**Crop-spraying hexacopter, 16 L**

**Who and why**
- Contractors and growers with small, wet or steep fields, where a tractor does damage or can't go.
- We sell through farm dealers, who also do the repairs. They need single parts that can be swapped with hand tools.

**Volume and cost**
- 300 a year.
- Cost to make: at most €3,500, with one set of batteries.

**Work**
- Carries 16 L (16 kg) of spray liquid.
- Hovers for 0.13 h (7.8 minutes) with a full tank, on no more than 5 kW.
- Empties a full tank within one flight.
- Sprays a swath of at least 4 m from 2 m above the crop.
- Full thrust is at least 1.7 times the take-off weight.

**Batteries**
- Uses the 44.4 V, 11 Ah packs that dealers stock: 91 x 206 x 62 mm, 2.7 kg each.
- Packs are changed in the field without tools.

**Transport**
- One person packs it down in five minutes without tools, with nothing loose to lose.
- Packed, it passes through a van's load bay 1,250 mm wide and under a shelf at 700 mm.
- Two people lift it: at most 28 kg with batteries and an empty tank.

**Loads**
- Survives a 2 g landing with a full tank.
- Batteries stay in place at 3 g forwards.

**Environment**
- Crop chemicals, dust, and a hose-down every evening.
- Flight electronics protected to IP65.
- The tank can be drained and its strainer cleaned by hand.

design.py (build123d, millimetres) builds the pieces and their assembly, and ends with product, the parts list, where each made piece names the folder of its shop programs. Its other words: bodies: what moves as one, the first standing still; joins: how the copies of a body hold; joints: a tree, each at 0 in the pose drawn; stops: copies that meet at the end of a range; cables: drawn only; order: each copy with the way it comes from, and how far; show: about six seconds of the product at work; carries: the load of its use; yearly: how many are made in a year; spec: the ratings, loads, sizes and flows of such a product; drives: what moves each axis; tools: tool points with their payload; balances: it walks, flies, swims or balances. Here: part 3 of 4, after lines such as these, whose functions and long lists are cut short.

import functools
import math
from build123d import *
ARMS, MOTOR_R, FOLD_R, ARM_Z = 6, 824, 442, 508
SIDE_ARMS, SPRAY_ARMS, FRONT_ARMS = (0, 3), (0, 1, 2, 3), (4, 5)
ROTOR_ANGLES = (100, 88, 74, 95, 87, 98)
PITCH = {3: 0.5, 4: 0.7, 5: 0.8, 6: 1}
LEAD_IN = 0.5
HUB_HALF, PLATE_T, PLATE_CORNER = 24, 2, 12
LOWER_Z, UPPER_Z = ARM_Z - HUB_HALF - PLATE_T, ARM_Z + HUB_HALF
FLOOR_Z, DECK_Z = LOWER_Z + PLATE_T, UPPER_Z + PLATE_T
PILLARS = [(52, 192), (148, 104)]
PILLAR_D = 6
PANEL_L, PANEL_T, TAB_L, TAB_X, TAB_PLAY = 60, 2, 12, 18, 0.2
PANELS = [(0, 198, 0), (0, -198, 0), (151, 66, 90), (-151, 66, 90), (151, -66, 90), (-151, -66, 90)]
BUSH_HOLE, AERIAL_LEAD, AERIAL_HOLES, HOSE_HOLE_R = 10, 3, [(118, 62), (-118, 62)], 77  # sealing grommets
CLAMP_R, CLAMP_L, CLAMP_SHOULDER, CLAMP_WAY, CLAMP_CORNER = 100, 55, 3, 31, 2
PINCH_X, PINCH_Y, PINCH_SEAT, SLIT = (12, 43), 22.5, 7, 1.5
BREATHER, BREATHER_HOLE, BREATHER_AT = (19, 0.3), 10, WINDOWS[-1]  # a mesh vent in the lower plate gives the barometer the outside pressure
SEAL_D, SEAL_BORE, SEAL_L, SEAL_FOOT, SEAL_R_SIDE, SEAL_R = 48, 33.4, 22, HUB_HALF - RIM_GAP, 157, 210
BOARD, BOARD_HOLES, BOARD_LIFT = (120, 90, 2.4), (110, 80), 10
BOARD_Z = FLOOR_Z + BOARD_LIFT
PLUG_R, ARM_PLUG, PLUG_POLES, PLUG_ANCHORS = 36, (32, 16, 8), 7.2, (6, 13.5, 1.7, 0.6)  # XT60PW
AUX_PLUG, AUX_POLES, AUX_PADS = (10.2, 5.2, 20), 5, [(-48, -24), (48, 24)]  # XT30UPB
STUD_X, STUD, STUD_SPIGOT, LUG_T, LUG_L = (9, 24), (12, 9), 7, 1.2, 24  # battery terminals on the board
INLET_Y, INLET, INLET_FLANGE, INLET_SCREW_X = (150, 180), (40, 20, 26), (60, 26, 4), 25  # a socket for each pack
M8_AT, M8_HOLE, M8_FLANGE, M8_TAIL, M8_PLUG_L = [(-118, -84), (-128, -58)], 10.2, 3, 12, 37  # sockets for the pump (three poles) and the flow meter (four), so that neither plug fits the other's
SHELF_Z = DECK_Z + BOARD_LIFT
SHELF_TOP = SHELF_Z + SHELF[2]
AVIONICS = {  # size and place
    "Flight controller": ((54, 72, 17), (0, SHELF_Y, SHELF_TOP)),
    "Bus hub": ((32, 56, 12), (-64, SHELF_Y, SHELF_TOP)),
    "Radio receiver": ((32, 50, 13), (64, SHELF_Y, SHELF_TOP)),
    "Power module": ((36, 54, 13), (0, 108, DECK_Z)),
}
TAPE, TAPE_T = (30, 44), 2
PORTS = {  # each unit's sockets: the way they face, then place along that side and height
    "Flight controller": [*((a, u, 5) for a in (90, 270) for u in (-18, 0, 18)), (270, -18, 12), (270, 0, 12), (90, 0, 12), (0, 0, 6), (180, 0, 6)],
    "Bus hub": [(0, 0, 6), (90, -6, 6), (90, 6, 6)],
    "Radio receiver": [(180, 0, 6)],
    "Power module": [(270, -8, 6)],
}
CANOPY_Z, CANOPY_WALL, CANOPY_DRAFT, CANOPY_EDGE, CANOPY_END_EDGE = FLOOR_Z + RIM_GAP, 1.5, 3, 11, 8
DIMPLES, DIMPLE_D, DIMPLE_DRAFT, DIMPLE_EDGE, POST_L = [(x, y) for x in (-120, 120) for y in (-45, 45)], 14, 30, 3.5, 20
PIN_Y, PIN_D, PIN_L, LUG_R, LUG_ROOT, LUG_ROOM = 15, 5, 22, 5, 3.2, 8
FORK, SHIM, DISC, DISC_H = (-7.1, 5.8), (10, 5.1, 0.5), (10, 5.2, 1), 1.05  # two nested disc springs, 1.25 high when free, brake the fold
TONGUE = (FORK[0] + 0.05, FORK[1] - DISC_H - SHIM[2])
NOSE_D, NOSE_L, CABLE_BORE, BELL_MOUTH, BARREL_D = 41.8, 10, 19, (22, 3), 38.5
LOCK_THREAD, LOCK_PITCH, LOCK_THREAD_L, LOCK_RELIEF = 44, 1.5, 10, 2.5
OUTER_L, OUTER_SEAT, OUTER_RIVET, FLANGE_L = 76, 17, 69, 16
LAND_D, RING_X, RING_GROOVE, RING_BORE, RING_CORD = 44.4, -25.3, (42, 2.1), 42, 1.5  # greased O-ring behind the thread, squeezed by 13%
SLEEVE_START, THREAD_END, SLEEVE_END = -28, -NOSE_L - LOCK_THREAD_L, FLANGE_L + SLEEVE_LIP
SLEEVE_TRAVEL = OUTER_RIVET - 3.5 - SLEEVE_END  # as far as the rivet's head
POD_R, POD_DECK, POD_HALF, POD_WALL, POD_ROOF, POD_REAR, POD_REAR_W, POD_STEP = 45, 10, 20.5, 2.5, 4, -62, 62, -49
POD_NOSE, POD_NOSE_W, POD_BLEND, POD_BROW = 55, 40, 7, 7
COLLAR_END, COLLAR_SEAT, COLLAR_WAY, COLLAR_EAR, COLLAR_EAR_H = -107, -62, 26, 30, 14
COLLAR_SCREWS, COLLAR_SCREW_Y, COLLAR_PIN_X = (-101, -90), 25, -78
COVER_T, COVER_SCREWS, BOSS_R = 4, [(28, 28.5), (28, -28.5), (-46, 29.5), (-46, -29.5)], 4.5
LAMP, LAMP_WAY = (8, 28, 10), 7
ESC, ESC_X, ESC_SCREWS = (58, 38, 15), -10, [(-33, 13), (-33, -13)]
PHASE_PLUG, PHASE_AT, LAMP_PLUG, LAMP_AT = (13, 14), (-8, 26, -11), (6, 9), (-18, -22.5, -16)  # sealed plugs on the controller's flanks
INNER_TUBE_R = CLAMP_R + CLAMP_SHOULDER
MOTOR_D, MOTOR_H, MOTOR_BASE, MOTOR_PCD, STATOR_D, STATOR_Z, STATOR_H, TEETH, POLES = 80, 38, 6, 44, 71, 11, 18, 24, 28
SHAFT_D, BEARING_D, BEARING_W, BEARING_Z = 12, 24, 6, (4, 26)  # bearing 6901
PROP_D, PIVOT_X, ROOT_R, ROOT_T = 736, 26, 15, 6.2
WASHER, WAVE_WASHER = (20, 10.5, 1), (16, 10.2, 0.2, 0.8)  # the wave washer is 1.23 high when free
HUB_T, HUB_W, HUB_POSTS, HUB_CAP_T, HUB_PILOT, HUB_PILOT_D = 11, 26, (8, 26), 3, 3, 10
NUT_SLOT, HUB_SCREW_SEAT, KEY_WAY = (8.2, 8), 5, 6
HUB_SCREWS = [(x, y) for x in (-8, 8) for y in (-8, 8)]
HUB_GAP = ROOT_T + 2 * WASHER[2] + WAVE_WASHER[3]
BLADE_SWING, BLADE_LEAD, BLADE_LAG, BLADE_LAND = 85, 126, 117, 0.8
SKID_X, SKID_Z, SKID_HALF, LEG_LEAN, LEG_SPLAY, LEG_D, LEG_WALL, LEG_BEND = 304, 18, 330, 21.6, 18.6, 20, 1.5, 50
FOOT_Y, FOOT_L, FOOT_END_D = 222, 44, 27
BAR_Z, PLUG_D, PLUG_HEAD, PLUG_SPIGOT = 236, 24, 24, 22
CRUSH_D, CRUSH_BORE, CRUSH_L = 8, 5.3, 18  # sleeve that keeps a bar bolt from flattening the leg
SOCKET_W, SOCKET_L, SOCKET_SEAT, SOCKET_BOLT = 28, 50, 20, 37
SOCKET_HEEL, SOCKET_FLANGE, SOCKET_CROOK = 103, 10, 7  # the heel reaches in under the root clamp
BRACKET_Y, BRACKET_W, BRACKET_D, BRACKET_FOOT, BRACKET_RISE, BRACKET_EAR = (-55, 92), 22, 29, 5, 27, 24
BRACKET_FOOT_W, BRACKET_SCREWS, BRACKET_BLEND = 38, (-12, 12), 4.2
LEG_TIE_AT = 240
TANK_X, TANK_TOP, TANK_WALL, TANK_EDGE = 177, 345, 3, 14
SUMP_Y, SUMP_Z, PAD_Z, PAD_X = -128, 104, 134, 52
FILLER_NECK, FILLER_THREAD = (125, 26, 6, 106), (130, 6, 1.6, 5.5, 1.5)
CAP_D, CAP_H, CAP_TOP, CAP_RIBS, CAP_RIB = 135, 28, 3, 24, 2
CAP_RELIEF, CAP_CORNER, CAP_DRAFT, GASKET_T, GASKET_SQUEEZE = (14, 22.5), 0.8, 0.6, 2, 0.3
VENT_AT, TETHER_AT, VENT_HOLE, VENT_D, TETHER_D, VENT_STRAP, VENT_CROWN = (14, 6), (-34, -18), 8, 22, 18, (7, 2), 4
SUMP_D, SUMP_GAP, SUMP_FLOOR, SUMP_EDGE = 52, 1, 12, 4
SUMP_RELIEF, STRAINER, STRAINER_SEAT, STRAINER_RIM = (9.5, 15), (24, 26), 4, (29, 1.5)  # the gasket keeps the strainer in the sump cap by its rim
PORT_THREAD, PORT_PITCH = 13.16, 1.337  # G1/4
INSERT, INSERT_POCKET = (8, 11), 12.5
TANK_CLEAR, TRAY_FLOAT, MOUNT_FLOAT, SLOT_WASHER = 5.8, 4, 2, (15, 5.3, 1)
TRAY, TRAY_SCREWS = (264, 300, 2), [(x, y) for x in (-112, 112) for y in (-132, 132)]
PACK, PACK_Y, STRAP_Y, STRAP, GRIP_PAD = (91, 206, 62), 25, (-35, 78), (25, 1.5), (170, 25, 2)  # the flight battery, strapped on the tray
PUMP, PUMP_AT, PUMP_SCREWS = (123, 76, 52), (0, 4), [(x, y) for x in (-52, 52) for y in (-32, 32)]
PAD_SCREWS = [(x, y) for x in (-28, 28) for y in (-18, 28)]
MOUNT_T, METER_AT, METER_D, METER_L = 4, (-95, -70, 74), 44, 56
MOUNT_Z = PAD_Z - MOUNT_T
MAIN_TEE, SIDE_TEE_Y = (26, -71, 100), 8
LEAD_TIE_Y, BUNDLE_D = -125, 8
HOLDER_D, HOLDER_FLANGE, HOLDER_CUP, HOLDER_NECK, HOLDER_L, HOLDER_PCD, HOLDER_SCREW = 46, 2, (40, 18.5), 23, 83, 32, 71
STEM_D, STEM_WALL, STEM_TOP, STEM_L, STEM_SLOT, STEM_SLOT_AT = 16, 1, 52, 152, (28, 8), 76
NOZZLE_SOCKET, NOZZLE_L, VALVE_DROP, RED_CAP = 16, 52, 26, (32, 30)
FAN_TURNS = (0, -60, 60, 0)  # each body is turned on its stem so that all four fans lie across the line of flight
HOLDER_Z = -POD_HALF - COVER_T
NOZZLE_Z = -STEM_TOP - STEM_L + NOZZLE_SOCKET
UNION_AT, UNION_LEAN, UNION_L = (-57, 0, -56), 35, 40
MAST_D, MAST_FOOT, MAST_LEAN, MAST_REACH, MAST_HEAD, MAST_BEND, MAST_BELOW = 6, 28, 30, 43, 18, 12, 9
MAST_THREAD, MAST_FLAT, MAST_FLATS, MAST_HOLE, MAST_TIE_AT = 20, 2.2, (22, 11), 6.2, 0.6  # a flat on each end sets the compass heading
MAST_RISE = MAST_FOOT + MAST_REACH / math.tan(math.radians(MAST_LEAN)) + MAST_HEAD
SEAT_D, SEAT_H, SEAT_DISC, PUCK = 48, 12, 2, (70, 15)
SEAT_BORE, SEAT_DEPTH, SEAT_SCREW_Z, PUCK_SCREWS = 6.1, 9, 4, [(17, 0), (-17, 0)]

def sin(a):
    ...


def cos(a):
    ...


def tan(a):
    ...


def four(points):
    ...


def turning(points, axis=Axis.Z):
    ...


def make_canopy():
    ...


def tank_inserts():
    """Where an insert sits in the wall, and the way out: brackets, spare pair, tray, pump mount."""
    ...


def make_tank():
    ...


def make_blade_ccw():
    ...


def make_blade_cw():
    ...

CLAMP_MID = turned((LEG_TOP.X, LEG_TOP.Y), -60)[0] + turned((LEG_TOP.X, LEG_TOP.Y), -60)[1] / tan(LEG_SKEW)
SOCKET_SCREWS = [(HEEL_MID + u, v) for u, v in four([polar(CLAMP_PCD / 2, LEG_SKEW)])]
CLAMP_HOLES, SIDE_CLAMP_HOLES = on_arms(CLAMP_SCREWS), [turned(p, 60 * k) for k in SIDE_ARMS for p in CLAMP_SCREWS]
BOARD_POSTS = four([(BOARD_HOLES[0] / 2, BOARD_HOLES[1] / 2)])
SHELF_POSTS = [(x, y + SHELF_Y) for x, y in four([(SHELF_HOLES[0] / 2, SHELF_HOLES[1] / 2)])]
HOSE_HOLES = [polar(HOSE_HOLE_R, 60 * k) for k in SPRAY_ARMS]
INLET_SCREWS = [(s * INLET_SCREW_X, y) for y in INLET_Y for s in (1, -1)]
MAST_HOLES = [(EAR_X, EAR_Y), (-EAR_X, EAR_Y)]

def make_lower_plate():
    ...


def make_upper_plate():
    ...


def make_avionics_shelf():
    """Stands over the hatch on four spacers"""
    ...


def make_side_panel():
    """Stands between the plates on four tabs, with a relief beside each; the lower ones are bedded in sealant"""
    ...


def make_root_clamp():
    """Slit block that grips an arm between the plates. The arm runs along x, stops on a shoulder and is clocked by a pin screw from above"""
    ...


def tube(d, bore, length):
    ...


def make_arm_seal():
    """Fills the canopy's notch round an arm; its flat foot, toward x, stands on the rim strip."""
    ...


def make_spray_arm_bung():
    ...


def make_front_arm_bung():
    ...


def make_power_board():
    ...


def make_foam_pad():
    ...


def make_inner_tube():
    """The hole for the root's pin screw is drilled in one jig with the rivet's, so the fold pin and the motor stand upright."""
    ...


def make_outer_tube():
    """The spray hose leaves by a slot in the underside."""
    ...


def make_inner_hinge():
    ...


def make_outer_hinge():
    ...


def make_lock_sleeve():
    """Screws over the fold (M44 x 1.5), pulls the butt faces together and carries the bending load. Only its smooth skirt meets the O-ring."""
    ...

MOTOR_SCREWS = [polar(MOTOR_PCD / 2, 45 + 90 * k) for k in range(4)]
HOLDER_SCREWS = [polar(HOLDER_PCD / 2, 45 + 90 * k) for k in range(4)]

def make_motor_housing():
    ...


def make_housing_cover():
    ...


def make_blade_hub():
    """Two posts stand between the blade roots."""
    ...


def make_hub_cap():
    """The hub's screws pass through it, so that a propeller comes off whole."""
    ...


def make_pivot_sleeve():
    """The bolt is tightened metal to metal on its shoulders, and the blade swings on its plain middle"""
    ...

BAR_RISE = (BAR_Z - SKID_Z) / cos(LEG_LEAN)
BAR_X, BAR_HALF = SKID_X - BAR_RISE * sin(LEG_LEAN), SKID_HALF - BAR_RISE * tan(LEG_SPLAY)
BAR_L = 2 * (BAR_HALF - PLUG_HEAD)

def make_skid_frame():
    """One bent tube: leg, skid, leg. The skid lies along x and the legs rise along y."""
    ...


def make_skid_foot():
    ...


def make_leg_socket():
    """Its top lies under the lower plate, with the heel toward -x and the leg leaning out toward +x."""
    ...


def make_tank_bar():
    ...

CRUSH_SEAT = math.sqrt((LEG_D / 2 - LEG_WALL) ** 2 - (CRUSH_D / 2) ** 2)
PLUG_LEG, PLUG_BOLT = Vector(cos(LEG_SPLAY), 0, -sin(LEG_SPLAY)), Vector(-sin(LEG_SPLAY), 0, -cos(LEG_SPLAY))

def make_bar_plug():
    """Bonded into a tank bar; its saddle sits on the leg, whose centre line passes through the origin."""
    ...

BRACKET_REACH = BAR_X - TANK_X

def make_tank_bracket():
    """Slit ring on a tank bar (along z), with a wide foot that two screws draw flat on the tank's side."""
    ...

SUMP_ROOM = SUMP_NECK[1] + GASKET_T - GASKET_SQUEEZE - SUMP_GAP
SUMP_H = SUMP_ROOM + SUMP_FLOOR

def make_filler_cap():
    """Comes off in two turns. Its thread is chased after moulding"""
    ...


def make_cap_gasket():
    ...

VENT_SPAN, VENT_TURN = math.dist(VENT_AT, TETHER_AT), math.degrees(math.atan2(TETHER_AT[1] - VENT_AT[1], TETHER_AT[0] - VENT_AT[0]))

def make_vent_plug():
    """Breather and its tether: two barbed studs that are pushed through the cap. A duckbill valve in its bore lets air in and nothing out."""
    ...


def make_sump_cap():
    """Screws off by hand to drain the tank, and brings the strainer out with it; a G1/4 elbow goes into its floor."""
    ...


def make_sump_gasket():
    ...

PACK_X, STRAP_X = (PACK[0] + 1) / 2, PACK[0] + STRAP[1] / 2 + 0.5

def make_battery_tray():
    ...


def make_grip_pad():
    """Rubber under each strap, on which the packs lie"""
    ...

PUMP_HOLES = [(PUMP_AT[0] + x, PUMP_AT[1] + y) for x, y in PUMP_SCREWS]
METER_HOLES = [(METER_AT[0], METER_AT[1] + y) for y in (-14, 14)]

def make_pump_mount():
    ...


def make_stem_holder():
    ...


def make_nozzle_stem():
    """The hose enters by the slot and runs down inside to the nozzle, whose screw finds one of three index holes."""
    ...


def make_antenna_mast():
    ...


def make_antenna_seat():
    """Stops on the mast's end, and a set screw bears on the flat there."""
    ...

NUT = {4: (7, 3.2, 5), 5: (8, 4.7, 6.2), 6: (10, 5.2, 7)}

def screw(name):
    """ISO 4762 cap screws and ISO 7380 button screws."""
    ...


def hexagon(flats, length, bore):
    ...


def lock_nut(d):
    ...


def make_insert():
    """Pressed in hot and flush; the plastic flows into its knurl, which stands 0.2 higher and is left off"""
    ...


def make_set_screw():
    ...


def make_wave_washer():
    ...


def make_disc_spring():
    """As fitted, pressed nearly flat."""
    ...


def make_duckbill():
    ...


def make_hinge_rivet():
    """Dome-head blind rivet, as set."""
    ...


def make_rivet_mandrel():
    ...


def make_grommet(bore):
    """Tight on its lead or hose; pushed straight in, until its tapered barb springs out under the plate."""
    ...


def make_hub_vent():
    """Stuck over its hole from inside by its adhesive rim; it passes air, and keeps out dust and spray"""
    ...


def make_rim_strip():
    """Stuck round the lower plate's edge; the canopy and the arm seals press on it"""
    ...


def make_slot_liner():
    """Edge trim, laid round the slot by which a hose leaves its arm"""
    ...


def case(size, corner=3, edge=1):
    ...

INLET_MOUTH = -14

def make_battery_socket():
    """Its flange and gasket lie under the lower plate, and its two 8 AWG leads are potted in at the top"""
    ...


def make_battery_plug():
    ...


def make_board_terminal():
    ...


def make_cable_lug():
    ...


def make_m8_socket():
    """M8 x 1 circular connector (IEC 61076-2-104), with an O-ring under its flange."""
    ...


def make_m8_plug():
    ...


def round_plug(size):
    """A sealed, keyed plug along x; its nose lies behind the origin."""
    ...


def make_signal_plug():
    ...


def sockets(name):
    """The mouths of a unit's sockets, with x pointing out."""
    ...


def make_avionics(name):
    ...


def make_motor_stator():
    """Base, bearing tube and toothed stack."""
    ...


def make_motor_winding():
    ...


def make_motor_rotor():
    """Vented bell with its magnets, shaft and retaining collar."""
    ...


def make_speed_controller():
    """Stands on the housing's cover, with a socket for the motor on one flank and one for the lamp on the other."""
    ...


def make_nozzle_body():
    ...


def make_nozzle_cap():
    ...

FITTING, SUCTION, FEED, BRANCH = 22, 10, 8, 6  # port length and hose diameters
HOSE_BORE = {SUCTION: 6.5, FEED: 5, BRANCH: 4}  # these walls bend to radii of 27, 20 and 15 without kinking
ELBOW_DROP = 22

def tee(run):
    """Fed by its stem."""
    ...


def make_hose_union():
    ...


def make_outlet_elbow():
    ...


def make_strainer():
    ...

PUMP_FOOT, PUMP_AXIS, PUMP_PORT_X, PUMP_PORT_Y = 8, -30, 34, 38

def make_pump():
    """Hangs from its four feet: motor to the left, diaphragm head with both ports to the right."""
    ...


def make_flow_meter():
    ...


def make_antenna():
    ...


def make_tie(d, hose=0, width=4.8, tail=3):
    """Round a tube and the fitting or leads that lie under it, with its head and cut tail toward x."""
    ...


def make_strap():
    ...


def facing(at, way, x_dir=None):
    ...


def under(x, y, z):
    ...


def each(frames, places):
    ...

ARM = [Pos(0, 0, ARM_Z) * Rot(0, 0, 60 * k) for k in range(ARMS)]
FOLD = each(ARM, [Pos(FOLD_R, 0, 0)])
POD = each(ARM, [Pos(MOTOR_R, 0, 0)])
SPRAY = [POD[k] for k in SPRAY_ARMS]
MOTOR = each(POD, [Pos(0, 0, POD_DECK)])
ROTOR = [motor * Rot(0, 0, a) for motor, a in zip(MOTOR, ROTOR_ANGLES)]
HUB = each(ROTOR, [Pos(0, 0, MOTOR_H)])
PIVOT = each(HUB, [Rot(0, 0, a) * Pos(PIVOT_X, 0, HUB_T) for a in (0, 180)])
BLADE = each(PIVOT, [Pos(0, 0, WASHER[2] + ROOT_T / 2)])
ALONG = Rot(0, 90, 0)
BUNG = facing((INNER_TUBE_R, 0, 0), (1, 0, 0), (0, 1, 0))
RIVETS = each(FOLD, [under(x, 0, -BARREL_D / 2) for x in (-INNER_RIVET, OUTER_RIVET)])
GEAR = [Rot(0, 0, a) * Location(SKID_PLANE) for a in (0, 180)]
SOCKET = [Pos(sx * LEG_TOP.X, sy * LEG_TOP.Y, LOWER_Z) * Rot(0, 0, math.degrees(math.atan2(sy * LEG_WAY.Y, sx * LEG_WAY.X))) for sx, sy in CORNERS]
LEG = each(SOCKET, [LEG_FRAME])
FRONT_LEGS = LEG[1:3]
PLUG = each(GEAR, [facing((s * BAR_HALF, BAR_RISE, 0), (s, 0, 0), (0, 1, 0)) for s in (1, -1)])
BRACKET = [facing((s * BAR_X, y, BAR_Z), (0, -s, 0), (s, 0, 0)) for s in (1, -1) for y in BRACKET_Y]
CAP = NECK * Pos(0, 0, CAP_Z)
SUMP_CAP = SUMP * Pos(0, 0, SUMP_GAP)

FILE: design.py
ELBOW = Pos(0, SUMP_Y, SUMP_Z - SUMP_GAP - SUMP_H) * Rot(0, 0, 195)
PUMP_PLACE = Pos(*PUMP_AT, MOUNT_Z)
MOUNT_WASHERS = [under(x, y, MOUNT_Z) for x, y in PAD_SCREWS]
TEE = Pos(MAIN_TEE) * Rot(0, 0, -15) * Rot(180, 0, 0)
SIDE_TEE = [Pos(s * BAR_X, SIDE_TEE_Y, BAR_Z - LEG_D / 2 - FEED / 2 - 3.2) for s in (1, -1)]
UNION = each(SPRAY, [Pos(UNION_AT) * Rot(0, -UNION_LEAN, 0)])
NOZZLE = [pod * Pos(0, 0, NOZZLE_Z) * Rot(0, 0, a) for pod, a in zip(SPRAY, FAN_TURNS)]
MAST = [Pos(x, y, LOWER_Z - MAST_BELOW) * Rot(0, 0, 0 if x > 0 else 180) for x, y in MAST_HOLES]
SEAT = each(MAST, [Pos(MAST_REACH, 0, MAST_RISE - SEAT_DEPTH)])
MAST_TIE = [facing((mast * Pos(MAST_TIE_AT * MAST_REACH, 0, MAST_FOOT + MAST_TIE_AT * MAST_REACH / tan(MAST_LEAN))).position,
                   (s * sin(MAST_LEAN), 0, cos(MAST_LEAN)), (-cos(MAST_LEAN), 0, s * sin(MAST_LEAN))) for mast, s in zip(MAST, (1, -1))]
TRAY_TOP = TANK_TOP + TRAY[2]
TRAY_WASHERS = [Pos(x, y, TRAY_TOP) for x, y in TRAY_SCREWS]
PACK_Z = TRAY_TOP + GRIP_PAD[2]
INLETS = [Pos(0, y, LOWER_Z) for y in INLET_Y]
STUDS = [Pos(s * x, 0, BOARD_Z + BOARD[2]) for x in STUD_X for s in (1, -1)]
M8 = [Pos(x, y, LOWER_Z) for x, y in M8_AT]
M8_PLUG = each(M8, [Pos(0, 0, -M8_FLANGE)])
UNIT = {name: Pos(at) * Pos(0, 0, TAPE_T) for name, (_, at) in AVIONICS.items()}
SIGNAL = {name: each([UNIT[name]], sockets(name)) for name in PORTS}


def port(place, point, out):
    """A hose's way out of a fitting: its end inside, the mouth, and the direction."""
    mouth = (place * Pos(point)).position
    out = (place * Pos(Vector(point) + Vector(out))).position - mouth
    return mouth - out * HOSE_GRIP, mouth, out


def hose(d, start, between, end):
    """Polyurethane hose, from port to port."""
    with BuildPart() as part:
        with BuildLine() as path:
            Line(start[0], start[1])
            Spline(start[1], *between, end[1], tangents=[start[2], -end[2]])
            Line(end[1], end[0])
        with BuildSketch(Plane(start[0], z_dir=start[2])):
            Circle(d / 2)
            Circle(HOSE_BORE[d] / 2, mode=Mode.SUBTRACT)
        sweep(path=path.wire())
    return part.part


HOSE_GRIP, METER = 9, Pos(METER_AT)
# Each hose: diameter, first port, points on its way, last port, and the two fittings that grip it
HOSES = {
    "Sump hose": (SUCTION, port(ELBOW, (FITTING + 4, 0, -ELBOW_DROP), (1, 0, 0)), [(-72, -138, 68)], port(METER, (0, -METER_L / 2, 0), (0, -1, 0)), ("Outlet elbow-1", "Flow meter-1")),
    "Suction hose": (SUCTION, port(METER, (0, METER_L / 2, 0), (0, 1, 0)), [(-93, 35, 82), (-25, 98, 94)], port(PUMP_PLACE, (PUMP_PORT_X, PUMP_PORT_Y, PUMP_AXIS), (0, 1, 0)), ("Flow meter-1", "Pump-1")),
    "Pressure hose": (FEED, port(PUMP_PLACE, (PUMP_PORT_X, -PUMP_PORT_Y, PUMP_AXIS), (0, -1, 0)), [], port(TEE, (0, -FITTING, 0), (0, -1, 0)), ("Pump-1", "Hose tee-1")),
    "Right feed hose": (FEED, port(TEE, (FITTING, 0, 0), (1, 0, 0)), [(172, -55, 122)], port(SIDE_TEE[0], (0, 0, -FITTING), (0, 0, -1)), ("Hose tee-1", "Side tee-1")),
    "Left feed hose": (FEED, port(TEE, (-FITTING, 0, 0), (-1, 0, 0)), [(-95, -40, 97), (-178, -16, 122)], port(SIDE_TEE[1], (0, 0, -FITTING), (0, 0, -1)), ("Hose tee-1", "Side tee-2")),
}


def make_nozzle_hose():
    slot = -STEM_TOP - STEM_SLOT_AT
    return hose(BRANCH, port(Pos(UNION_AT) * Rot(0, -UNION_LEAN, 0), (0, 0, -UNION_L / 2), (0, 0, -1)), [(-22, 0, slot + 25), (-7, 0, slot), (0, 0, slot - 30)],
                port(Location(), (0, 0, NOZZLE_Z - NOZZLE_SOCKET), (0, 0, 1)))


# Every screw without a lock nut is fitted with medium thread locker; those in plastic with a grade that is safe for it.
SCREWS = {
    "Lower clamp screw": ("ISO7380 M4x8", [under(x, y, LOWER_Z) for x, y in SIDE_CLAMP_HOLES]),
    "Upper clamp screw": ("ISO7380 M4x8", [Pos(x, y, DECK_Z) for x, y in CLAMP_HOLES]),
    "Root pinch screw": ("ISO4762 M4x18", each(ARM, [Pos(CLAMP_R + x, PINCH_Y, PINCH_SEAT) for x in PINCH_X])),
    "Root pin screw": ("ISO7380 M4x8", each(ARM, [Pos(CLAMP_MID, 0, HUB_HALF)])),
    "Lower pillar screw": ("ISO7380 M3x6", [under(x, y, LOWER_Z) for x, y in four(PILLARS) + BOARD_POSTS]),
    "Upper pillar screw": ("ISO7380 M3x6", [Pos(x, y, DECK_Z) for x, y in four(PILLARS)]),
    "Board screw": ("ISO7380 M3x6", [Pos(x, y, BOARD_Z + BOARD[2]) for x, y in BOARD_POSTS]),
    "Lug screw": ("ISO7380 M5x10", each(STUDS, [Pos(0, 0, STUD[1] + LUG_T)])),
    "Battery socket screw": ("ISO7380 M3x6", [Pos(x, y, FLOOR_Z) for x, y in INLET_SCREWS]),
    "Post screw": ("ISO7380 M3x6", [under(x, y, UPPER_Z) for x, y in DIMPLES + SHELF_POSTS]),
    "Shelf screw": ("ISO7380 M3x6", [Pos(x, y, SHELF_TOP) for x, y in SHELF_POSTS]),
    "Antenna screw": ("ISO7380 M3x6", each(SEAT, [under(x, y, SEAT_H - SEAT_DISC) for x, y in PUCK_SCREWS])),
    "Canopy screw": ("ISO7380 M3x8", [Pos(x, y, DECK_Z + POST_L + CANOPY_WALL) for x, y in DIMPLES]),
    "Collar pin screw": ("ISO7380 M3x5", each(POD, [under(COLLAR_PIN_X, 0, -POD_HALF)])),
    "Collar screw": ("ISO4762 M4x12", each(POD, [Pos(x, COLLAR_SCREW_Y, COLLAR_EAR_H / 2) for x in COLLAR_SCREWS])),
    "Motor screw": ("ISO4762 M4x10", each(POD, [under(x, y, POD_DECK - POD_ROOF) for x, y in MOTOR_SCREWS])),
    "Cover screw": ("ISO7380 M3x10", each(POD, [under(x, y, HOLDER_Z) for x, y in COVER_SCREWS])),
    "Controller screw": ("ISO7380 M3x8", each(POD, [under(x, y, HOLDER_Z) for x, y in ESC_SCREWS])),
    "Hub screw": ("ISO4762 M3x10", each(HUB, [Pos(x, y, HUB_SCREW_SEAT) for x, y in HUB_SCREWS])),
    "Blade bolt": ("ISO7380 M5x22", each(PIVOT, [Pos(0, 0, HUB_GAP + HUB_CAP_T)])),
    "Holder screw": ("ISO7380 M3x22", each(SPRAY, [under(x, y, HOLDER_Z - HOLDER_CUP[1]) for x, y in HOLDER_SCREWS])),
    "Stem screw": ("ISO7380 M3x5", [place for pod, nozzle in zip(SPRAY, NOZZLE) for place in (pod * facing((0, HOLDER_NECK / 2, HOLDER_Z - HOLDER_SCREW), (0, 1, 0)),
                                                                                                nozzle * facing((0, 11, -NOZZLE_SOCKET / 2), (0, 1, 0)))]),
    "Socket screw": ("ISO4762 M4x18", each(SOCKET, [under(u, v, -SOCKET_FLANGE) for u, v in SOCKET_SCREWS])),
    "Leg bolt": ("ISO4762 M4x35", each(LEG, [facing((0, SOCKET_W / 2, -SOCKET_BOLT), (0, 1, 0))])),
    "Bar bolt": ("ISO7380 M5x30", each(PLUG, [facing(PLUG_BOLT * (CRUSH_SEAT - CRUSH_L), -PLUG_BOLT)])),
    "Bracket pinch screw": ("ISO4762 M4x12", each(BRACKET, [facing((7, 4.5 - BRACKET_EAR, 0), (1, 0, 0))])),
    "Bracket screw": ("ISO4762 M5x12", each(BRACKET, [facing((BRACKET_FOOT - BRACKET_REACH, BRACKET_RISE, z), (1, 0, 0)) for z in BRACKET_SCREWS])),
    "Tray screw": ("ISO7380 M5x10", each(TRAY_WASHERS, [Pos(0, 0, SLOT_WASHER[2])])),
    "Mount screw": ("ISO7380 M5x10", each(MOUNT_WASHERS, [Pos(0, 0, SLOT_WASHER[2])])),
    "Pump screw": ("ISO4762 M4x12", [under(x, y, MOUNT_Z - PUMP_FOOT) for x, y in PUMP_HOLES]),
    "Meter screw": ("ISO7380 M4x12", [Pos(x, y, MOUNT_Z + MOUNT_T) for x, y in METER_HOLES]),
}


def copies(places, part):
    return [place * part for place in places]


def screws(name):
    return copies(SCREWS[name][1], screw(SCREWS[name][0]))


def avionics(name):
    return UNIT[name] * make_avionics(name)


if __name__ == "__main__":
    assembly = Compound(children=[
        Pos(0, 0, LOWER_Z) * make_lower_plate(),  # Lower plate-1
        Pos(0, 0, UPPER_Z) * make_upper_plate(),  # Upper plate-1
        Pos(0, 0, CANOPY_Z) * make_canopy(),  # Canopy-1
        Pos(0, 0, FLOOR_Z) * make_rim_strip(),  # Rim strip-1
        Pos(*BREATHER_AT, FLOOR_Z) * make_hub_vent(),  # Hub vent-1
        *copies([Pos(x, y, ARM_Z) * Rot(0, 0, a) * Rot(90, 0, 0) * Pos(0, 0, -PANEL_T / 2) for x, y, a in PANELS], make_side_panel()),  # Side panel
        *copies(each(ARM, [Pos(CLAMP_R, 0, 0)]), make_root_clamp()),  # Root clamp
        *copies([Pos(x, y, FLOOR_Z) for x, y in four(PILLARS)], tube(PILLAR_D, 3, 2 * HUB_HALF)),  # Pillar
        *copies([Pos(x, y, DECK_Z) for x, y in DIMPLES], hexagon(5.5, POST_L, 3)),  # Canopy post
        *copies([Pos(x, y, FLOOR_Z) for x, y in BOARD_POSTS], hexagon(5.5, BOARD_LIFT, 3)),  # Board spacer
        *copies([Pos(x, y, DECK_Z) for x, y in SHELF_POSTS], hexagon(5.5, BOARD_LIFT, 3)),  # Shelf spacer
        Pos(0, 0, SHELF_Z) * make_avionics_shelf(),  # Avionics shelf-1
        *copies([Pos(x, y, LOWER_Z) for x, y in AERIAL_HOLES], make_grommet(AERIAL_LEAD)),  # Grommet
        *copies([Pos(x, y, LOWER_Z) for x, y in HOSE_HOLES], make_grommet(BRANCH)),  # Hose grommet
        Pos(0, 0, BOARD_Z) * make_power_board(),  # Power board-1
        *copies([Rot(0, 0, 60 * k) * Pos(PLUG_R + ARM_PLUG[0] / 2 - 4, 0, BOARD_Z + BOARD[2]) for k in range(ARMS)], case(ARM_PLUG, 1, 0.8)),  # Arm plug
        *copies([Pos(x, y, BOARD_Z + BOARD[2]) for x, y in AUX_PADS], case(AUX_PLUG, 1, 0.5)),  # Auxiliary plug
        *copies(STUDS, make_board_terminal()),  # Board terminal
        *copies(each(STUDS, [Pos(0, 0, STUD[1])]), make_cable_lug()),  # Cable lug
        *copies(INLETS, make_battery_socket()),  # Battery socket
        *copies(each(INLETS, [Pos(0, 0, INLET_MOUTH)]), make_battery_plug()),  # Battery plug
        M8[0] * make_m8_socket(),  # Tank socket-1
        M8[1] * make_m8_socket(),  # Meter socket-1
        *copies(each(M8, [Pos(0, 0, PLATE_T)]), hexagon(12, 2.5, 10)),  # Tank socket nut
        M8_PLUG[0] * make_m8_plug(),  # Tank plug-1
        M8_PLUG[1] * make_m8_plug(),  # Meter plug-1
        *copies([Pos(at) for _, at in AVIONICS.values()], make_foam_pad()),  # Foam pad
        avionics("Flight controller"),  # Flight controller-1
        avionics("Power module"),  # Power module-1
        avionics("Bus hub"),  # Bus hub-1
        avionics("Radio receiver"),  # Radio receiver-1
        *copies([place for places in SIGNAL.values() for place in places], make_signal_plug()),  # Signal plug
        *copies(MAST, make_antenna_mast()),  # Antenna mast
        *copies(each(MAST, [Pos(0, 0, MAST_BELOW + PLATE_T)]), hexagon(*NUT[MAST_D][:2], MAST_D)),  # Mast nut
        *copies(each(MAST, [under(0, 0, MAST_BELOW)]), lock_nut(MAST_D)),  # Mast lock nut
        *copies(SEAT, make_antenna_seat()),  # Antenna seat
        *copies(each(SEAT, [facing((0, MAST_FLAT + 4, SEAT_SCREW_Z), (0, 1, 0))]), make_set_screw()),  # Seat screw
        *copies(MAST_TIE, make_tie(MAST_D, AERIAL_LEAD, 2.5, 5)),  # Mast tie
        *copies(each(SEAT, [Pos(0, 0, SEAT_H)]), make_antenna()),  # Antenna
        *copies(each(ARM, [Pos(INNER_TUBE_R, 0, 0)]), make_inner_tube()),  # Inner tube
        *copies([ARM[k] * BUNG for k in SPRAY_ARMS], make_spray_arm_bung()),  # Spray arm bung
        *copies([ARM[k] * BUNG for k in FRONT_ARMS], make_front_arm_bung()),  # Front arm bung
        *copies([arm * Pos(SEAL_R_SIDE if k in SIDE_ARMS else SEAL_R, 0, 0) * ALONG for k, arm in enumerate(ARM)], make_arm_seal()),  # Arm seal
        *copies(FOLD, make_inner_hinge()),  # Inner hinge
        *copies(FOLD, make_outer_hinge()),  # Outer hinge
        *copies(each(FOLD, [Pos(0, PIN_Y, -PIN_L / 2)]), turning([(0, 0), (PIN_D / 2 - LEAD_IN, 0), (PIN_D / 2, LEAD_IN), (PIN_D / 2, PIN_L - LEAD_IN), (PIN_D / 2 - LEAD_IN, PIN_L), (0, PIN_L)])),  # Hinge pin
        *copies(each(FOLD, [Pos(0, PIN_Y, TONGUE[1] + z) for z in (0, DISC[2] / 2)]), make_disc_spring()),  # Fold spring
        *copies(each(FOLD, [Pos(0, PIN_Y, FORK[1] - SHIM[2])]), tube(*SHIM)),  # Fold shim

        *copies(each(FOLD, [Pos(RING_X, 0, 0) * ALONG]), Torus((RING_BORE + RING_CORD) / 2, RING_CORD / 2)),  # Sleeve ring
        *copies(FOLD, make_lock_sleeve()),  # Lock sleeve
        *copies(each(FOLD, [Pos(OUTER_SEAT, 0, 0)]), make_outer_tube()),  # Outer tube
        *copies(RIVETS, make_hinge_rivet()),  # Hinge rivet
        *copies(RIVETS, make_rivet_mandrel()),  # Rivet mandrel
        *copies([FOLD[k] * Pos(OUTER_SEAT, 0, 0) for k in SPRAY_ARMS], make_slot_liner()),  # Slot liner
        *copies(POD, make_motor_housing()),  # Motor housing
        *copies(each(POD, [Pos(0, 0, HOLDER_Z)]), make_housing_cover()),  # Housing cover
        *copies(POD, make_speed_controller()),  # Speed controller
        *copies(each(POD, [Pos(PHASE_AT)]), round_plug(PHASE_PLUG)),  # Phase plug
        *copies(each(POD, [Pos(LAMP_AT)]), round_plug(LAMP_PLUG)),  # Lamp plug
        *copies(each(POD, [Pos(POD_NOSE - LAMP[0] / 2, 0, -POD_HALF)]), case(LAMP, 3.2, 0.5)),  # Lamp
        *copies(MOTOR, make_motor_stator()),  # Motor stator
        *copies(MOTOR, make_motor_winding()),  # Motor winding
        *copies(each(MOTOR, [Pos(0, 0, z) for z in BEARING_Z]), tube(BEARING_D, SHAFT_D, BEARING_W)),  # Motor bearing
        *copies(ROTOR, make_motor_rotor()),  # Motor rotor
        *copies(HUB, make_blade_hub()),  # Blade hub
        *copies(each(HUB, [Pos(0, 0, HUB_T + HUB_GAP)]), make_hub_cap()),  # Hub cap
        *copies(PIVOT, make_pivot_sleeve()),  # Pivot sleeve
        *copies(each(PIVOT, [Pos(0, 0, 0), Pos(0, 0, WASHER[2] + ROOT_T)]), tube(*WASHER)),  # Blade washer
        *copies(each(PIVOT, [Pos(0, 0, HUB_GAP - WAVE_WASHER[3])]), make_wave_washer()),  # Blade spring
        *copies(each(PIVOT, [under(0, 0, NUT_SLOT[1] - HUB_T)]), lock_nut(5)),  # Blade nut
        *copies([place for n, place in enumerate(BLADE) if n // 2 % 2 == 0], make_blade_ccw()),  # Blade CCW
        *copies([place for n, place in enumerate(BLADE) if n // 2 % 2 == 1], make_blade_cw()),  # Blade CW
        *copies(each(SPRAY, [Pos(0, 0, HOLDER_Z)]), make_stem_holder()),  # Stem holder
        *copies(each(SPRAY, [Pos(0, 0, -STEM_TOP)]), make_nozzle_stem()),  # Nozzle stem
        *copies(NOZZLE, make_nozzle_body()),  # Nozzle body
        *copies(each(NOZZLE, [Pos(0, 0, 6 - NOZZLE_L)]), make_nozzle_cap()),  # Nozzle cap
        *copies(UNION, make_hose_union()),  # Hose union
        *copies(GEAR, make_skid_frame()),  # Skid frame
        *copies(each(GEAR, [Pos(s * FOOT_Y, 0, 0) * ALONG for s in (1, -1)]), make_skid_foot()),  # Skid foot
        *copies(SOCKET, make_leg_socket()),  # Leg socket
        *copies(each(LEG, [facing((0, -SOCKET_W / 2, -SOCKET_BOLT), (0, -1, 0))]), lock_nut(4)),  # Leg nut
        *copies([leg * Pos(0, 0, -LEG_TIE_AT) * Rot(0, 0, s * 130) for leg, s in zip(FRONT_LEGS, (-1, 1))], make_tie(LEG_D, tail=10)),  # Leg tie
        *copies(each(GEAR, [Pos(-BAR_L / 2, BAR_RISE, 0) * ALONG]), make_tank_bar()),  # Tank bar
        *copies(PLUG, make_bar_plug()),  # Bar plug
        *copies(each(PLUG, [facing(PLUG_BOLT * CRUSH_SEAT, -PLUG_BOLT)]), tube(CRUSH_D, CRUSH_BORE, CRUSH_L)),  # Crush sleeve
        *copies(BRACKET, make_tank_bracket()),  # Tank bracket
        Pos(0, 0, 0) * make_tank(),  # Tank-1
        *copies([facing(at, way) for at, way in tank_inserts()], make_insert()),  # Tank insert
        CAP * make_filler_cap(),  # Filler cap-1
        CAP * Pos(0, 0, CAP_H - CAP_TOP - GASKET_T) * make_cap_gasket(),  # Cap gasket-1
        CAP * Pos(*VENT_AT, CAP_H) * Rot(0, 0, VENT_TURN) * make_vent_plug(),  # Vent plug-1
        CAP * Pos(*VENT_AT, CAP_H + VENT_STRAP[1] + VENT_CROWN) * make_duckbill(),  # Vent valve-1
        SUMP_CAP * make_sump_cap(),  # Sump cap-1
        SUMP_CAP * Pos(0, 0, SUMP_ROOM - GASKET_T) * make_sump_gasket(),  # Sump gasket-1
        SUMP_CAP * under(0, 0, SUMP_ROOM + STRAINER_SEAT) * make_strainer(),  # Strainer-1
        ELBOW * make_outlet_elbow(),  # Outlet elbow-1
        Pos(0, 0, MOUNT_Z) * make_pump_mount(),  # Pump mount-1
        *copies(MOUNT_WASHERS, tube(*SLOT_WASHER)),  # Mount washer
        PUMP_PLACE * make_pump(),  # Pump-1
        Pos(METER_AT) * make_flow_meter(),  # Flow meter-1
        TEE * tee(FEED),  # Hose tee-1
        *copies(each(SIDE_TEE, [Rot(0, 0, 90) * Rot(90, 0, 0)]), tee(BRANCH)),  # Side tee
        *copies([facing((s * BAR_X, SIDE_TEE_Y + y, BAR_Z), (0, -1, 0), (1, 0, 0)) for s in (1, -1) for y in (-13, 13)], make_tie(LEG_D, FEED + 6.4)),  # Tee tie
        facing((-BAR_X, LEAD_TIE_Y, BAR_Z), (0, -1, 0), (1, 0, 0)) * make_tie(LEG_D, BUNDLE_D),  # Lead tie-1
        Pos(0, 0, 0) * hose(*HOSES["Sump hose"][:4]),  # Sump hose-1
        Pos(0, 0, 0) * hose(*HOSES["Suction hose"][:4]),  # Suction hose-1
        Pos(0, 0, 0) * hose(*HOSES["Pressure hose"][:4]),  # Pressure hose-1
        Pos(0, 0, 0) * hose(*HOSES["Right feed hose"][:4]),  # Right feed hose-1
        Pos(0, 0, 0) * hose(*HOSES["Left feed hose"][:4]),  # Left feed hose-1
        *copies(SPRAY, make_nozzle_hose()),  # Nozzle hose
        Pos(0, 0, TANK_TOP) * make_battery_tray(),  # Battery tray-1
        *copies(TRAY_WASHERS, tube(*SLOT_WASHER)),  # Tray washer
        *copies([Pos(0, y, TRAY_TOP) for y in STRAP_Y], make_grip_pad()),  # Grip pad
        *copies([Pos(s * PACK_X, PACK_Y, PACK_Z) for s in (1, -1)], case(PACK, 5, 3)),  # Battery pack
        *copies([facing((0, y, TANK_TOP), (0, -1, 0), (1, 0, 0)) for y in STRAP_Y], make_strap()),  # Battery strap
        *screws("Lower clamp screw"),  # Lower clamp screw
        *screws("Upper clamp screw"),  # Upper clamp screw
        *screws("Root pinch screw"),  # Root pinch screw
        *screws("Root pin screw"),  # Root pin screw
        *screws("Lower pillar screw"),  # Lower pillar screw
        *screws("Upper pillar screw"),  # Upper pillar screw
        *screws("Board screw"),  # Board screw
        *screws("Lug screw"),  # Lug screw
        *screws("Battery socket screw"),  # Battery socket screw
        *screws("Antenna screw"),  # Antenna screw
        *screws("Post screw"),  # Post screw
        *screws("Canopy screw"),  # Canopy screw
        *screws("Shelf screw"),  # Shelf screw
        *screws("Collar pin screw"),  # Collar pin screw
        *screws("Collar screw"),  # Collar screw
        *screws("Motor screw"),  # Motor screw
        *screws("Cover screw"),  # Cover screw
        *screws("Controller screw"),  # Controller screw
        *screws("Hub screw"),  # Hub screw
        *screws("Blade bolt"),  # Blade bolt
        *screws("Holder screw"),  # Holder screw
        *screws("Stem screw"),  # Stem screw
        *screws("Socket screw"),  # Socket screw
        *screws("Leg bolt"),  # Leg bolt
        *screws("Bar bolt"),  # Bar bolt
        *screws("Bracket pinch screw"),  # Bracket pinch screw
        *screws("Bracket screw"),  # Bracket screw
        *screws("Tray screw"),  # Tray screw
        *screws("Mount screw"),  # Mount screw
        *screws("Pump screw"),  # Pump screw
        *screws("Meter screw"),  # Meter screw
    ])


# ---------------------------------------------------------------- product

def nth(name, k, per=1):
    """The copies of a piece that belong to arm, side or corner k."""
    return [f"{name}-{k * per + i + 1}" for i in range(per)]


def every(name, count=None):
    return nth(name, 0, count or len(SCREWS[name][1]))


def at(place, point=(0, 0, 0)):
    return [round(v, 3) for v in (place * Pos(point)).position]


def way(place, direction=(0, 0, 1)):
    return [round(b - a, 6) for a, b in zip(place.position, (place * Pos(Vector(direction).normalized())).position)]


def thread(male, d, start, end, pitch=None):
    return {"male": male, "d": d, "pitch": pitch or PITCH[d], "from": list(start), "to": list(end)}


def made(name, material, finish, **more):
    return name, {"folder": name.lower().replace(" ", "_"), "material": material, "finish": finish, **more}


def bought(name, title, finish, material, grams, **more):
    return name, {"bought": title, "finish": finish, "material": material, "grams": grams, **more}


ALLOY, STRONG_ALLOY, LAMINATE, BLACK, CARBON, TANK_WHITE = "aluminium 6061-T6", "aluminium 7075-T6", "phenolic laminate", "black anodised", "#2c2c2f plastic", "#eeede6 plastic"
SHEET_ALLOY, DARK, HOSE = "aluminium 5052-H32", "#1e1e22 plastic", "#f3f1ea plastic"
STAINLESS, WETTED = {"material": "stainless steel 304", "finish": "stainless steel"}, ("Stem screw", "Mount screw", "Pump screw", "Meter screw")
MOTOR_UNIT = "brushless outrunner motor 7118, 100 KV, 48 V, 30 A, 55 A peak, IP67, with potted windings and two sealed 6901 bearings"
RIVET_UNIT = "blind rivet 3.2 x 6, dome, aluminium, grip 1.5 to 3.5"
NOZZLE_UNIT = "spray nozzle with 0.7 bar anti-drip valve, quarter-turn cap and flat-fan tip 110-02"
M8_POLES = {"Tank": "three poles, 60 V 4 A", "Meter": "four poles, 30 V 3 A"}
PIECES = dict([
    made("Lower plate", ALLOY, BLACK), made("Upper plate", ALLOY, BLACK), made("Side panel", LAMINATE, CARBON), made("Battery tray", SHEET_ALLOY, BLACK),
    made("Avionics shelf", LAMINATE, CARBON), made("Canopy", "ASA", "#dfe1e6 plastic"), made("Root clamp", ALLOY, BLACK), made("Arm seal", "rubber EPDM", "black rubber"),
    made("Power board", "FR4", "green"), made("Foam pad", "foam", "grey foam"), made("Spray arm bung", "rubber EPDM", "black rubber"), made("Front arm bung", "rubber EPDM", "black rubber"),
    made("Antenna mast", "stainless steel 304", "black paint", threads=[thread(True, MAST_D, (0, 0, 0), (0, 0, MAST_THREAD))]), made("Antenna seat", ALLOY, BLACK),
    made("Inner tube", STRONG_ALLOY, BLACK), made("Outer tube", STRONG_ALLOY, BLACK),
    made("Inner hinge", STRONG_ALLOY, BLACK, threads=[thread(True, LOCK_THREAD, (-NOSE_L, 0, 0), (THREAD_END, 0, 0), LOCK_PITCH)]), made("Outer hinge", STRONG_ALLOY, BLACK),
    made("Lock sleeve", ALLOY, BLACK, threads=[thread(False, LOCK_THREAD, (THREAD_END, 0, 0), (-NOSE_L, 0, 0), LOCK_PITCH)]),
    made("Motor housing", ALLOY, BLACK), made("Housing cover", ALLOY, BLACK), made("Blade hub", ALLOY, BLACK), made("Hub cap", ALLOY, BLACK),
    made("Blade CCW", "PA6-GF30", "#46474b plastic"), made("Blade CW", "PA6-GF30", "#46474b plastic"), made("Pivot sleeve", "stainless steel 303", "stainless steel"),
    made("Stem holder", ALLOY, BLACK), made("Nozzle stem", ALLOY, BLACK),
    made("Skid frame", ALLOY, BLACK), made("Skid foot", "rubber EPDM", "black rubber"), made("Leg socket", ALLOY, BLACK),
    made("Tank bar", ALLOY, BLACK), made("Bar plug", ALLOY, BLACK), made("Tank bracket", ALLOY, BLACK),
    made("Tank", "HDPE", TANK_WHITE), made("Filler cap", "PP", "#2196ee plastic"), made("Sump cap", "PP", TANK_WHITE),
    made("Cap gasket", "rubber EPDM", "black rubber"), made("Sump gasket", "rubber EPDM", "black rubber"), made("Grip pad", "rubber EPDM", "black rubber"),
    made("Vent plug", "silicone", "white plastic"), made("Pump mount", SHEET_ALLOY, BLACK),
    bought("Pillar", "round aluminium pillar M3 x 48, female-female", "#b3202a paint", ALLOY, 3, threads=[thread(False, 3, (0, 0, 0), (0, 0, 2 * HUB_HALF))]),
    bought("Canopy post", "aluminium hexagon pillar M3 x 20, tapped through", "#b3202a paint", ALLOY, 1, threads=[thread(False, 3, (0, 0, 0), (0, 0, POST_L))]),
    *(bought(name, "aluminium hexagon pillar M3 x 10, tapped through", "#b3202a paint", ALLOY, 0.5, threads=[thread(False, 3, (0, 0, 0), (0, 0, BOARD_LIFT))])
      for name in ("Board spacer", "Shelf spacer")),
    bought("Crush sleeve", "aluminium spacer 8 x 5.3 x 18", BLACK, ALLOY, 1.4),
    bought("Grommet", "split sealing grommet, 10 mm hole, 2 mm sheet, 3 mm cable, IP67", "black rubber", "rubber EPDM", 0.5),
    bought("Hose grommet", "sealing grommet, 10 mm hole, 2 mm sheet, 6 mm tube, IP67", "black rubber", "rubber EPDM", 0.4),
    bought("Rim strip", "closed-cell EPDM foam strip 8 x 4, self-adhesive, cut to length", "black foam", "foam", 6),
    bought("Hub vent", "self-adhesive pressure vent 19 mm, for a 10 mm hole, water- and oil-repellent mesh, 260 rayl, IP65", DARK, "PET", 0.1),
    bought("Slot liner", "EPDM edge trim for 1 mm sheet, cut to length", "black rubber", "rubber EPDM", 0.7, flexible=True),
    bought("Hinge rivet", RIVET_UNIT, "aluminium", "aluminium AlMg3.5", 0.16, set=True), bought("Rivet mandrel", RIVET_UNIT, "zinc steel", "mild steel", 0.18),
    # The board's plugs are drawn mated with their sockets, each as one block; the leads' half pulls off
    bought("Arm plug", "XT60PW board socket with its XT60 plug, keyed, 60 A", "#e8b400 plastic", "PA6", 9),
    bought("Auxiliary plug", "XT30UPB board socket with its XT30 plug, keyed, 15 A", "#e8b400 plastic", "PA6", 2),
    bought("Board terminal", "solder-in screw terminal M5, tinned brass, 250 A", "tin", "brass", 7, threads=[thread(False, 5, (0, 0, STUD[1]), (0, 0, -BOARD[2]))]),
    bought("Cable lug", "tinned copper cable lug 10 mm2, M5", "tin", "copper", 4),
    bought("Battery socket", "two-pole anti-spark panel socket, keyed, 300 A, with flange gasket, IP67", DARK, "PA6", 40,
           threads=[thread(False, 3, (s * INLET_SCREW_X, 0, 0), (s * INLET_SCREW_X, 0, -INLET_FLANGE[2])) for s in (1, -1)]),
    bought("Battery plug", "two-pole anti-spark cable plug, keyed, 300 A, IP67", DARK, "PA6", 40),
    *(bought(f"{name} socket", f"M8 panel socket, front mounting, {poles}, IP67", "nickel", "brass", 6,
             threads=[thread(True, 10, (0, 0, 0), (0, 0, M8_TAIL), 0.75), thread(False, 8, (0, 0, -M8_FLANGE), (0, 0, 7 - M8_FLANGE), 1)]) for name, poles in M8_POLES.items()),
    bought("Tank socket nut", "panel nut M10 x 0.75", "nickel", "brass", 1, threads=[thread(False, 10, (0, 0, 0), (0, 0, 2.5), 0.75)]),
    *(bought(f"{name} plug", f"M8 cable plug, {poles}, IP67", DARK, "PA6", 9, threads=[thread(True, 8, (0, 0, 0), (0, 0, 6.5), 1)]) for name, poles in M8_POLES.items()),
    bought("Signal plug", "JST GH plug, keyed and latching", "white plastic", "PBT", 0.1),
    bought("Phase plug", "sealed three-pole motor plug, keyed, 60 A, IP67", DARK, "PA6", 6), bought("Lamp plug", "sealed two-pole plug, keyed, 1 A, IP67", DARK, "PA6", 0.5),
    bought("Flight controller", "agricultural flight controller 5 V 3 W, with gyroscopes, accelerometers and barometer", "#3a3f48 paint", ALLOY, 90),
    bought("Power module", "power module, 60 V in, 5 V 3 A out, with voltage sensing", DARK, "ABS", 45),
    bought("Bus hub", "CAN bus hub 5 V", DARK, "ABS", 25), bought("Radio receiver", "2.4 GHz control and telemetry receiver 5 V", DARK, "ABS", 20),
    bought("Antenna", "GNSS antenna with compass, CAN, 5 V, IP67", "white plastic", "ASA", 45, threads=[thread(False, 3, (x, y, 0), (x, y, 6)) for x, y in PUCK_SCREWS]),
    bought("Speed controller", "potted field-oriented speed controller, 60 V 80 A, IP67", "#55585e paint", ALLOY, 90,
           threads=[thread(False, 3, (x, y, -POD_HALF), (x, y, 6 - POD_HALF)) for x, y in ESC_SCREWS]),
    bought("Lamp", "sealed LED navigation lamp 5 V 1 W", "#c9c8bc plastic", "PC", 4),
    bought("Motor stator", MOTOR_UNIT, "#2a2a2e paint", "steel", 230, threads=[thread(False, 4, (x, y, 0), (x, y, MOTOR_BASE)) for x, y in MOTOR_SCREWS]),
    bought("Motor winding", MOTOR_UNIT, "copper", "copper", 105), bought("Motor bearing", MOTOR_UNIT, "steel", "steel", 11),
    bought("Motor rotor", MOTOR_UNIT, BLACK, "steel", 210, threads=[thread(False, 3, (x, y, MOTOR_H), (x, y, MOTOR_H - 5)) for x, y in HUB_SCREWS]),
    bought("Blade washer", "plastic washer M10, 10.5 x 20 x 1, nylon", "white plastic", "PA6", 0.26),
    bought("Blade spring", "wave spring washer 10 x 16 x 0.2, for 10 mm shaft, 30 N", "stainless steel", "stainless spring steel 301", 0.19, flexible=True),
    bought("Fold spring", "disc spring DIN 2093 A, 10 x 5.2 x 0.5, 325 N", "stainless steel", "stainless spring steel 301", 0.22, flexible=True),
    bought("Fold shim", "shim ring DIN 988, 5 x 10 x 0.5", "stainless steel", "stainless spring steel 301", 0.23),
    bought("Nozzle body", NOZZLE_UNIT, DARK, "acetal (POM)", 40, threads=[thread(False, 3, (0, 11, -NOZZLE_SOCKET / 2), (0, 8, -NOZZLE_SOCKET / 2))]),
    bought("Nozzle cap", NOZZLE_UNIT, "#e8352e plastic", "acetal (POM)", 12),
    bought("Hose union", "push-in union, 6 mm hose, 10 bar", DARK, "PBT", 5), bought("Hose tee", "push-in tee, 8 mm hose, 10 bar", DARK, "PBT", 10),
    bought("Side tee", "push-in reducing tee, 8 to twice 6 mm hose, 10 bar", DARK, "PBT", 10),
    *(bought(name, "cable tie 4.8 x 200, nylon, 220 N", DARK, "PA6", 1, flexible=True) for name in ("Tee tie", "Lead tie", "Leg tie")),
    bought("Mast tie", "cable tie 2.5 x 100, nylon, 80 N", DARK, "PA6", 0.2, flexible=True),
    bought("Tank insert", "knurled heat-set insert M5, 8.4 x 11, stainless", "stainless steel", "stainless steel 304", 2.8, threads=[thread(False, 5, (0, 0, 0), (0, 0, -INSERT[1]))]),
    *(bought(name, "large washer ISO7093 M5, 15 x 1, stainless A2, black", "black stainless steel", "stainless steel 304", 1.2) for name in ("Tray washer", "Mount washer")),
    bought("Vent valve", "silicone duckbill valve 4 mm, opens at 5 mbar", "white plastic", "silicone", 0.1),
    bought("Strainer", "flanged tank outlet strainer 24 mm, 50 mesh", "white plastic", "PP", 4),
    bought("Outlet elbow", "acetal water elbow with O-ring, G1/4 to 10 mm push-fit hose", DARK, "acetal (POM)", 22, threads=[thread(True, PORT_THREAD, (0, 0, 0), (0, 0, 10), PORT_PITCH)]),
    bought("Pump", "brushless diaphragm pump 48 V 120 W, 5 L/min, 3.5 bar, IP67, with its controller", DARK, "PA6", 390),
    bought("Flow meter", "turbine flow meter 5 V, 0.3 to 8 L/min", DARK, "acetal (POM)", 60,
           threads=[thread(False, 4, (0, y - METER_AT[1], MOUNT_Z - METER_AT[2]), (0, y - METER_AT[1], MOUNT_Z - METER_AT[2] - 9)) for _, y in METER_HOLES]),
    bought("Battery pack", "lithium polymer pack 12S 44.4 V 11 Ah 25C, with protection board and thermistor", "#e4e5e8 plastic", "lithium polymer", 2700),
    bought("Battery strap", "hook-and-loop webbing strap 25 x 600", "black fabric", "fabric", 15),
    *((name, {"bought": f"polyurethane hose {d} x {HOSE_BORE[d]}, cut to length", "finish": HOSE, "material": "TPU", "tube": d})
      for name, d in [*((name, row[0]) for name, row in HOSES.items()), ("Nozzle hose", BRANCH)]),
    ("Hinge pin", {"bought": f"ISO2338 {PIN_D}x{PIN_L}"}), ("Sleeve ring", {"bought": f"ORING {RING_BORE}x{RING_CORD}"}),
    ("Mast nut", {"bought": f"ISO4032 M{MAST_D}"}), ("Mast lock nut", {"bought": f"ISO10511 M{MAST_D}"}), ("Leg nut", {"bought": "ISO10511 M4"}),
    ("Blade nut", {"bought": "ISO10511 M5"}), ("Seat screw", {"bought": "ISO4026 M3x4"}),
    *((name, {"bought": size, **(STAINLESS if name in WETTED else {})}) for name, (size, _) in SCREWS.items()),
])


def blades(k):
    return nth("Blade CW" if k % 2 else "Blade CCW", k // 2, 2)


def motor(k):
    return [*nth("Motor stator", k), *nth("Motor winding", k), *nth("Motor bearing", k, 2), *nth("Motor rotor", k)]


def rivet(i):
    return nth("Hinge rivet", i) + nth("Rivet mandrel", i)


def bung_of(k):
    return f"Spray arm bung-{SPRAY_ARMS.index(k) + 1}" if k in SPRAY_ARMS else f"Front arm bung-{FRONT_ARMS.index(k) + 1}"


def stowed(k):
    """Joint values before arm k folds: propeller square to the arm, both blades swung inboard, sleeve screwed off its thread and pushed back."""
    return {f"rotor {k + 1}": 90 - ROTOR_ANGLES[k], f"blade {k + 1}a": BLADE_SWING, f"blade {k + 1}b": -BLADE_SWING,
            f"lock {k + 1}.turn": 360 * LOCK_TURNS, f"lock {k + 1}.slide": SLEEVE_TRAVEL}


LOCK_TURNS = math.ceil(LOCK_THREAD_L / LOCK_PITCH)
BODIES = {"frame": [], "cap": ["Filler cap-1", "Cap gasket-1", "Vent plug-1", "Vent valve-1"]}
JOINTS = [{"name": "cap", "type": "screw", "on": "frame", "moves": "cap", "at": at(CAP), "axis": way(CAP), "pitch": FILLER_THREAD[1], "range": [0, 1440], "comes_out": True}]
JOINS, STOPS, DRIVES = [], [], []
